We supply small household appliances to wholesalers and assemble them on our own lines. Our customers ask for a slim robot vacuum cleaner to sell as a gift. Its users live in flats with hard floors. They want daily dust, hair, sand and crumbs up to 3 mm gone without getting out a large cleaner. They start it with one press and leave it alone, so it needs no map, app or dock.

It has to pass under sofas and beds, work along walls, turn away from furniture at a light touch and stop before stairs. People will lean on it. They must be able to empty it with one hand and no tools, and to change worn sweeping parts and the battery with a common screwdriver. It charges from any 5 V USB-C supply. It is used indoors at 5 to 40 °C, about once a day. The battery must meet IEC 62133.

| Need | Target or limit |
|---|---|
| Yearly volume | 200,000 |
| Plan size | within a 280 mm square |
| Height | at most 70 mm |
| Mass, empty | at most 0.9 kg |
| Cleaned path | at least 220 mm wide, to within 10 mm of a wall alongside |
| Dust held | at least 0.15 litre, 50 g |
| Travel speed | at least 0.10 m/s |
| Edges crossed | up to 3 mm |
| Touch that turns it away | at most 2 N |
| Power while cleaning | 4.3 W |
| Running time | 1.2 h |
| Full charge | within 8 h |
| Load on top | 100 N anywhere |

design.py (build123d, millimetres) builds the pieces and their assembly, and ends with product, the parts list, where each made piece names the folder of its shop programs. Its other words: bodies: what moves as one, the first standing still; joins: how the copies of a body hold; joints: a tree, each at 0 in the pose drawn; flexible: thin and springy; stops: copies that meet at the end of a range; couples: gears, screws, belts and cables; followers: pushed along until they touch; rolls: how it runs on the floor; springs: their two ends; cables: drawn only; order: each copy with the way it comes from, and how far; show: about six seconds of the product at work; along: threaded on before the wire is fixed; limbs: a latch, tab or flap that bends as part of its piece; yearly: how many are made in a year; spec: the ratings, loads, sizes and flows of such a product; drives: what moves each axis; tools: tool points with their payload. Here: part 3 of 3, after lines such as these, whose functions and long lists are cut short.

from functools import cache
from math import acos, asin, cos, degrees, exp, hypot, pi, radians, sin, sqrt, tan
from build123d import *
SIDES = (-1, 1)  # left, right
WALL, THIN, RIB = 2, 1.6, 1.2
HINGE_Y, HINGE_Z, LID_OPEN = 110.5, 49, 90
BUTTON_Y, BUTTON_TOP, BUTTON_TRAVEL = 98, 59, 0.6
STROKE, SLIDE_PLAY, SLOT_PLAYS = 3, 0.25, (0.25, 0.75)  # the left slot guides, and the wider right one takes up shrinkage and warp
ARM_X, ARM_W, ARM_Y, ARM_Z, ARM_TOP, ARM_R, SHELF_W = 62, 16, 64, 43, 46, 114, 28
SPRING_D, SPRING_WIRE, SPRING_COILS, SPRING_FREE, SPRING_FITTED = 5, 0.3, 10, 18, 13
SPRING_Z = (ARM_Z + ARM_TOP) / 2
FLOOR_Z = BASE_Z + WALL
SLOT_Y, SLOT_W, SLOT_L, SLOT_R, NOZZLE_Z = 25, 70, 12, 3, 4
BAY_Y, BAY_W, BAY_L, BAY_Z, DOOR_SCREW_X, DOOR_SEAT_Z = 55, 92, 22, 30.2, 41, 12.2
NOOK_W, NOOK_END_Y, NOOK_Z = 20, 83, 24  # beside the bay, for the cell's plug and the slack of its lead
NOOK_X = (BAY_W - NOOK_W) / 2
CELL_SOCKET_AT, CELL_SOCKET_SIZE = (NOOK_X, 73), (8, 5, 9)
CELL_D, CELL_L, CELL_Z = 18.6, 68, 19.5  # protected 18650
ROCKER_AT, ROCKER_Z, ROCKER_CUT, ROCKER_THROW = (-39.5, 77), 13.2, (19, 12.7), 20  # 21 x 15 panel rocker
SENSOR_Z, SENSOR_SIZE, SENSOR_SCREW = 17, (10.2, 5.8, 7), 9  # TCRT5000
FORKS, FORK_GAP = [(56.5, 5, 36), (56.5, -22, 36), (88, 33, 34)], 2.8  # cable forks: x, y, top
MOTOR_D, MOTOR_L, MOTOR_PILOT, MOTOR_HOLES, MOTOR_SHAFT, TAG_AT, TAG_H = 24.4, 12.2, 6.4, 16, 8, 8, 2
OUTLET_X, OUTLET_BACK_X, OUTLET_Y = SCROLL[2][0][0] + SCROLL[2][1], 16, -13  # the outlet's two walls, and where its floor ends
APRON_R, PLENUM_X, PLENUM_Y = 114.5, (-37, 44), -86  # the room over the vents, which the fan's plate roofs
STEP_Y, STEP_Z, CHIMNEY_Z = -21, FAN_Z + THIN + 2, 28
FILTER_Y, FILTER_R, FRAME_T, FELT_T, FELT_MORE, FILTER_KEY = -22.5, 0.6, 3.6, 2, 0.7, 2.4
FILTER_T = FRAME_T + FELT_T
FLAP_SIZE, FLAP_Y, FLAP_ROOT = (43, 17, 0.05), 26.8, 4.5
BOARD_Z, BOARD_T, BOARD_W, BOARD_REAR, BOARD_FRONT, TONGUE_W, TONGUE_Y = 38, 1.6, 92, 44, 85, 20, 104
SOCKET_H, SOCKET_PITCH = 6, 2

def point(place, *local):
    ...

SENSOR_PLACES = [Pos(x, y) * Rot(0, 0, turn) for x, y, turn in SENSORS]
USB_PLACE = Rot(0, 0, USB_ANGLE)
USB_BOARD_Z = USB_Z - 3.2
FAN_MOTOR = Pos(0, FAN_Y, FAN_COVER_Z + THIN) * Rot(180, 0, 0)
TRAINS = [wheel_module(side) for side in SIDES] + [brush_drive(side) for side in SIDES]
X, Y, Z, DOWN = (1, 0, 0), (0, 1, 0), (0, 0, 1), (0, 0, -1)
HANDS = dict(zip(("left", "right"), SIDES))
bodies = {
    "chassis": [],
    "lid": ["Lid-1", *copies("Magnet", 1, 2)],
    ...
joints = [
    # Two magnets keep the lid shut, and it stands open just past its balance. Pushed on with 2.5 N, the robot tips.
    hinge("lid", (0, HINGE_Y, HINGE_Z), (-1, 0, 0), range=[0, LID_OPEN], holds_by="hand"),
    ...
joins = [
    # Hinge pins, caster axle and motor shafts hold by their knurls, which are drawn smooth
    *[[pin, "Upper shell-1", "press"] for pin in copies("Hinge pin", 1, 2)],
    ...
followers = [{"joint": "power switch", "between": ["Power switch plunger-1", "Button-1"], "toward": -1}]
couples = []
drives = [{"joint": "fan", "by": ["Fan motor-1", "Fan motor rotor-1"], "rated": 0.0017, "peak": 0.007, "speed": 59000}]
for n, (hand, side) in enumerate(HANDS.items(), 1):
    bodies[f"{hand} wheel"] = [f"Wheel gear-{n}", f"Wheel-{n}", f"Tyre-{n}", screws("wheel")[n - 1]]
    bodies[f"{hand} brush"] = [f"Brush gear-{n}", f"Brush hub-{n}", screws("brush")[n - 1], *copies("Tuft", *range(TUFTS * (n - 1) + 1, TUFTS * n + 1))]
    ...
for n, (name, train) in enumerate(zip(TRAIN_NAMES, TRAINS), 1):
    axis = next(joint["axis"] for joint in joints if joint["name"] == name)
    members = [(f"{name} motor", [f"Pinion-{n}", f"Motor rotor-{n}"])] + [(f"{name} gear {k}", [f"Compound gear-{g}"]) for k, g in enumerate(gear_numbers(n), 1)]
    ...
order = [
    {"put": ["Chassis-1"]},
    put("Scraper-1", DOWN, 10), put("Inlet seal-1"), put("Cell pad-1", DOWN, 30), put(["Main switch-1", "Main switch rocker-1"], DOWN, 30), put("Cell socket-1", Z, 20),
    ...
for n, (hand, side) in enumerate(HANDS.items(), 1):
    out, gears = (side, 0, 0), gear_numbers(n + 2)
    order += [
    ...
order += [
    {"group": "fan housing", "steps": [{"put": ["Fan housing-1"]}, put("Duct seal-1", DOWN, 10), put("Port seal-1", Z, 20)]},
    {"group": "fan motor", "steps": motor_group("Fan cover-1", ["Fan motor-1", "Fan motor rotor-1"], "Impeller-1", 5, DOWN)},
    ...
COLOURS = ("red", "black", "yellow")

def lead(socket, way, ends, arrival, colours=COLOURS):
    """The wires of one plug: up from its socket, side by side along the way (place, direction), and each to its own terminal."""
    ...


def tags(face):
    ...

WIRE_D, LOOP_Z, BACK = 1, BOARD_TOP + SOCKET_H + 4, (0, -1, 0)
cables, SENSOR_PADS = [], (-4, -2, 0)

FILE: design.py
for n, (hand, side) in enumerate(HANDS.items()):
    out, fork_x = (side, 0, 0), side * FORKS[0][0]
    cables += lead(f"{hand} wheel", [((side * 46, 57.5, LOOP_Z), out, Y), ((side * 50.5, 56, 43), DOWN, Y), ((side * 53, 46, 35), BACK, Z), ((side * 54, 30, 35), BACK, Z),
                                     ((fork_x, 5, 34), BACK, Z), ((fork_x, -22, 34), BACK, Z), ((side * 53, -42, 34), BACK, Z)], tags(TRAINS[n])[::-1], DOWN)
    cables += lead(f"{hand} brush", [((side * 47, 48.5, LOOP_Z), out, Y), ((side * 57, 38, LOOP_Z - 1), (side, -1, 0), Y)], tags(TRAINS[n + 2]), out)
    cables += lead(f"{hand} sensor", [((side * 46, 67.5, LOOP_Z), out, Y), ((side * 50.5, 67.5, 44), DOWN, Y), ((side * 58, 66, 36), out, Y), ((side * 76, 58, 36), (side, -1, 0), Z),
                                      ((side * 83.5, 45, 34), BACK, Z), ((side * FORKS[2][0], FORKS[2][1], 31), BACK, Z), ((side * 96, 23, 29), out, Y)],
                   [point(SENSOR_PLACES[n + 1], x, 0, SENSOR_Z + 1.2) for x in SENSOR_PADS], DOWN)
for socket, side, tail, ends, arrival in (
        ("fan", 1, [((50, -46, 33), (-1, -2, 1), Z), ((30, -56, 46), (-2, -1, 1), Z), ((10, -64, 51), (-1, -1, 0), X)], tags(FAN_MOTOR), BACK),
        ("usb", -1, [((-53.5, -38, 30), (1, -2, 0), Z), ((-47, -50, 30), BACK, Z), ((-44, -76, 30), BACK, Z)], [point(USB_PLACE, 101.5, y, USB_BOARD_Z + BOARD_T) for y in (-1.2, 1.2)], DOWN)):
    fork_x = side * FORKS[0][0]
    cables += lead(socket, [((side * 40, 55, LOOP_Z + 2), (side, 0, 0), Y), ((side * 49, 51, 44), DOWN, Y), ((side * 52, 43, 33), BACK, Z), ((side * 54, 30, 32.5), BACK, Z),
                            ((fork_x, 5, 31), BACK, Z), ((fork_x, -22, 31), BACK, Z), *tail], ends, arrival)
cables += lead("front sensor", [((11, 84, LOOP_Z - 1.5), (1, 1, 0), X), ((15, 90, 42), DOWN, X), ((14, 99, 31), (0, 1, -0.3), X), ((6, 107, 28), (-1, 0, 0), Y)], [point(SENSOR_PLACES[0], x, 0, SENSOR_Z + 1.2) for x in SENSOR_PADS], DOWN)
CELL_PINS = [(CELL_SOCKET_AT[0] + k * SOCKET_PITCH, CELL_SOCKET_AT[1]) for k in (-1, 0, 1)]
cables += lead("cell", [((41, 69, LOOP_Z + 2), X, Y), ((50.5, 69, 44), DOWN, Y), ((45, CELL_SOCKET_AT[1], 33.5), (-1, 0, 0), Y)], [(*pin, NOOK_Z + THIN + 1) for pin in CELL_PINS], DOWN)
for k, (pin, colour) in enumerate(zip(CELL_PINS, COLOURS)):  # the cell's own lead lies in a loop round the socket
    x, y, z = pin[0], pin[1], 14 + WIRE_D * k
    cables.append({"d": WIRE_D, "finish": f"{colour} plastic", "through": [
        ["chassis", (x, y, NOOK_Z + THIN - CELL_SOCKET_SIZE[2]), DOWN], ["chassis", (x, y + 3.5, 12), Y], ["chassis", (NOOK_X + 4, NOOK_END_Y - 2, z), X],
        ["chassis", (NOOK_X + 8, y + 3, z), BACK], ["chassis", (NOOK_X + 8, BAY_Y + 11, z + 3), BACK], ["chassis", (CELL_L / 2, BAY_Y + 6.5, z + 4.5), (-1, 0, 0)]]})
cables += lead("rocker", [((-41, 70, LOOP_Z + 2), (-1, 0, 0), Y), ((-49, 73, 44), DOWN, Y), ((-45, 77, 35), X, Y)], [(ROCKER_AT[0] + dx, ROCKER_AT[1], ROCKER_Z + 17) for dx in (-3.5, 3.5)], DOWN, ("red", "red"))

BLACK, WHITE = "#141416 plastic", "white plastic"
STEEL = {"material": "steel", "finish": "zinc steel"}
MOTOR = {"bought": "DC motor 300, 3.7 V 0.5 W, 6000 rpm, knurled shaft", **STEEL}
FAN = {"bought": "DC motor 300 with carbon brushes, 3.7 V 3 W, 13000 rpm, knurled shaft", **STEEL}
MOTOR_THREADS = [{"male": False, "d": 2, "pitch": 0.4, "from": [0, side * MOTOR_HOLES / 2, 0], "to": [0, side * MOTOR_HOLES / 2, -3.2]} for side in SIDES]
TACT = {"bought": "tactile switch 6 x 6 x 5 with silicone plunger, 12 V 50 mA, 1.6 N, closes at 0.3 of 0.9 mm", "material": "PA6"}
ROCKER = {"bought": "snap-in rocker switch 21 x 15, 250 V 6 A", "material": "PA6"}
LEFT_MICRO, MICRO = ({"bought": f"lever microswitch 12.8 x 6.5 x 5.8, pins angled {hand}, 30 V 0.1 A, 0.16 N, lever 20 long, trips at 8 degrees"} for hand in HANDS)


def made(folder, material, finish, **more):
    return {"folder": folder, "material": material, "finish": finish, **more}


product = {
    "name": "Slim round robot vacuum",
    "yearly": 200000,
    "pieces": {
        "Chassis": made("chassis", "ABS", BLACK),
        "Upper shell": made("shell", "ABS", BLACK),
        "Lid": made("lid", "ABS", "#1c1d21 plastic"),
        "Bumper": made("bumper", "ABS", BLACK),
        "Button": made("button", "ABS", "#4b4b52 plastic"),  # a translucent grade, lit from below by the two lamps
        "Bumper keeper": made("bumper_keeper", "acetal (POM)", WHITE),
        "Bumper spring": made("bumper_spring", "stainless steel 304", "stainless steel"),
        "Pinion": made("pinion", "acetal (POM)", WHITE),
        "Compound gear": made("compound_gear", "acetal (POM)", WHITE),
        "Gear case": made("gear_case", "ABS", BLACK),
        "Gear cover": made("gear_cover", "ABS", BLACK),
        "Wheel gear": made("wheel_gear", "acetal (POM)", WHITE),
        "Wheel": made("wheel", "ABS", BLACK),
        "Tyre": made("tyre", "rubber NR", "black rubber"),
        "Brush cover": made("brush_cover", "ABS", BLACK),
        "Brush gear": made("brush_gear", "acetal (POM)", WHITE),
        "Brush hub": made("brush_hub", "PP", BLACK),
        "Caster fork": made("caster_fork", "acetal (POM)", BLACK),
        "Caster roller": made("caster_roller", "PA6", BLACK),
        "Fan housing": made("fan_housing", "ABS", BLACK),
        "Fan cover": made("fan_cover", "ABS", BLACK),
        "Impeller": made("impeller", "ABS", WHITE),
        "Duct seal": made("duct_seal", "foam", "dark grey foam"),
        "Port seal": made("port_seal", "foam", "dark grey foam"),
        "Inlet seal": made("inlet_seal", "foam", "dark grey foam"),
        "Cover seal": made("cover_seal", "foam", "dark grey foam"),
        "Cell pad": made("cell_pad", "foam", "dark grey foam"),
        "Bin": made("bin", "ABS", "clear"),  # bin and cover are of the clear grade, MABS
        "Bin cover": made("bin_cover", "ABS", "clear"),
        "Bin pad": made("bin_pad", "foam", "dark grey foam"),
        "Filter frame": made("filter_frame", "ABS", "grey plastic"),
        "Filter": made("filter", "felt", "white felt"),  # open polyester filter fleece
        "Inlet flap": made("inlet_flap", "PET", "clear", flexible=True),
        "Scraper": made("scraper", "rubber EPDM", "black rubber"),
        "Battery door": made("battery_door", "ABS", BLACK),
        "Main board": made("main_board", "FR4", "green plastic"),
        "Motor": {**MOTOR, "grams": 14, "threads": MOTOR_THREADS},
        "Motor rotor": {**MOTOR, "grams": 6},
        "Fan motor": {**FAN, "grams": 15, "threads": MOTOR_THREADS},
        "Fan motor rotor": {**FAN, "grams": 7},
        "Tuft": {"bought": "nylon bristle tuft, 0.2 mm filament, 51 long", "material": "PA6", "finish": BLACK, "grams": 0.3, "flexible": True},
        "Cell": {"bought": "lithium-ion cell 18650, 3.7 V 1800 mAh, with protection circuit, thermistor, 60 mm lead and plug", "finish": "blue plastic", "grams": 42},
        "Power switch": {**TACT, "finish": BLACK, "grams": 0.2},
        "Power switch plunger": {**TACT, "finish": BLACK, "grams": 0.05},
        "Bumper switch": {**MICRO, "material": "PA6", "finish": BLACK, "grams": 0.6},
        "Bumper switch lever": {**MICRO, "material": "stainless steel", "finish": "stainless steel", "grams": 0.15},
        "Left bumper switch": {**LEFT_MICRO, "material": "PA6", "finish": BLACK, "grams": 0.6},
        "Left bumper switch lever": {**LEFT_MICRO, "material": "stainless steel", "finish": "stainless steel", "grams": 0.15},
        "Main switch": {**ROCKER, "finish": BLACK, "grams": 3.3},
        "Main switch rocker": {**ROCKER, "finish": "#c0281e plastic", "grams": 0.7},
        "Cell socket": {"bought": "keyed 3-way panel socket, 2.0 pitch, 2 A", "material": "PA6", "finish": WHITE, "grams": 0.5},
        "USB socket": {"bought": "USB-C socket on breakout board with CC resistors, 5 V 3 A", "finish": "stainless steel", "grams": 1.5},
        "Drop sensor": {"bought": "infrared reflex sensor module TCRT5000, 3.7 V 25 mA, open collector", "finish": BLACK, "grams": 1},
        "Magnet": {"bought": "MAGNET 8x3"},
        "Hinge pin": {"bought": "knurled pin 2 x 12, knurl on the last 2.5", **STEEL},
        "Gear pin": {"bought": "ISO2338 2x12"},
        "Caster axle": {"bought": "knurled pin 2 x 16, knurl on the last 1.5", **STEEL},
        "Screw": {"bought": "TAPPING 2.6x8"},
        "Module screw": {"bought": "TAPPING 2.6x10"},
        "Keeper screw": {"bought": "TAPPING 2.6x12"},
        "Fan screw": {"bought": "TAPPING 2.6x22"},
        "Motor screw": {"bought": "ISO7045 M2x4"},  # with a nylon locking patch
    },
    "bodies": bodies,
    "joins": joins,
    "joints": joints,
    "couples": couples,
    "followers": followers,
    "drives": drives,
    "stops": [{"joint": "lid", "at": at, "between": ["Lid-1", "Upper shell-1"]} for at in (0, LID_OPEN)]
             + [{"joint": "bumper", "at": at, "between": ["Bumper-1", "Bumper keeper-1"]} for at in (0, STROKE)]
             + [{"joint": "button", "at": BUTTON_TRAVEL, "between": ["Button-1", "Main board-1"]}],
    "limbs": [{"name": "flap", "of": "Inlet flap-1", "box": [[-40, -10, -1], [40, FLAP_ROOT, 1]], "at": [0, FLAP_Y + FLAP_ROOT, CHIMNEY_Z + FLAP_SIZE[2]], "axis": [-1, 0, 0], "range": [0, 60]}],
    "springs": [{"copy": f"Bumper spring-{n}", "from": ["chassis", [side * ARM_X, ARM_Y - SPRING_FITTED, SPRING_Z]], "to": ["bumper", [side * ARM_X, ARM_Y, SPRING_Z]]} for n, side in enumerate(SIDES, 1)],
    "rolls": {"along": Y, "wheels": [["left wheel", "Tyre-1"], ["right wheel", "Tyre-2"], ["caster roller", "Caster roller-1"]]},
    "tools": [{"on": "Bin-1", "at": [0, SLOT_Y, NOZZLE_Z], "payload_kg": 0.05}],
    "cables": cables,
    "order": order,
    "show": [
        {"move": {"button": BUTTON_TRAVEL}, "seconds": 0.3},
        {"move": {"button": 0}, "seconds": 0.2},
        {"move": {"roll": 350, "left brush": 1800, "right brush": 1800, "fan": 7200, "flap": 50}, "seconds": 1.8, "steady": True},
        {"move": {"bumper": STROKE}, "seconds": 0.2},
        {"move": {"roll": 250, "bumper": 0, "left brush": 2520, "right brush": 2520, "fan": 10080, "caster": 180, "flap": 0}, "seconds": 0.7},
        {"move": {"lid": LID_OPEN}, "seconds": 1},
        {"move": {"bin": 50}, "seconds": 0.7},
        {"move": {"bin": 0}, "seconds": 0.6},
        {"move": {"lid": 0}, "seconds": 0.8},
    ],
    "spec": {
        "size": [250, 250, 63],
        "grams": 750,
        "volts": 3.7, "watts": 4.3, "run_hours": 1.2,
        "flows": [{"of": "air", "bar": 0.004, "in": [0, SLOT_Y, NOZZLE_Z + 2], "out": [7, FILTER_Y + FILTER_T, STEP_Z + 14], "open": {"flap": 60}, "bore": 6},
                  {"of": "air", "bar": 0.004, "in": [7, FILTER_Y - FILTER_T, STEP_Z + 14], "out": [OUTLET_X - 10, PLENUM_Y - 12, FLOOR_Z + 6], "bore": 6}],
    },
}
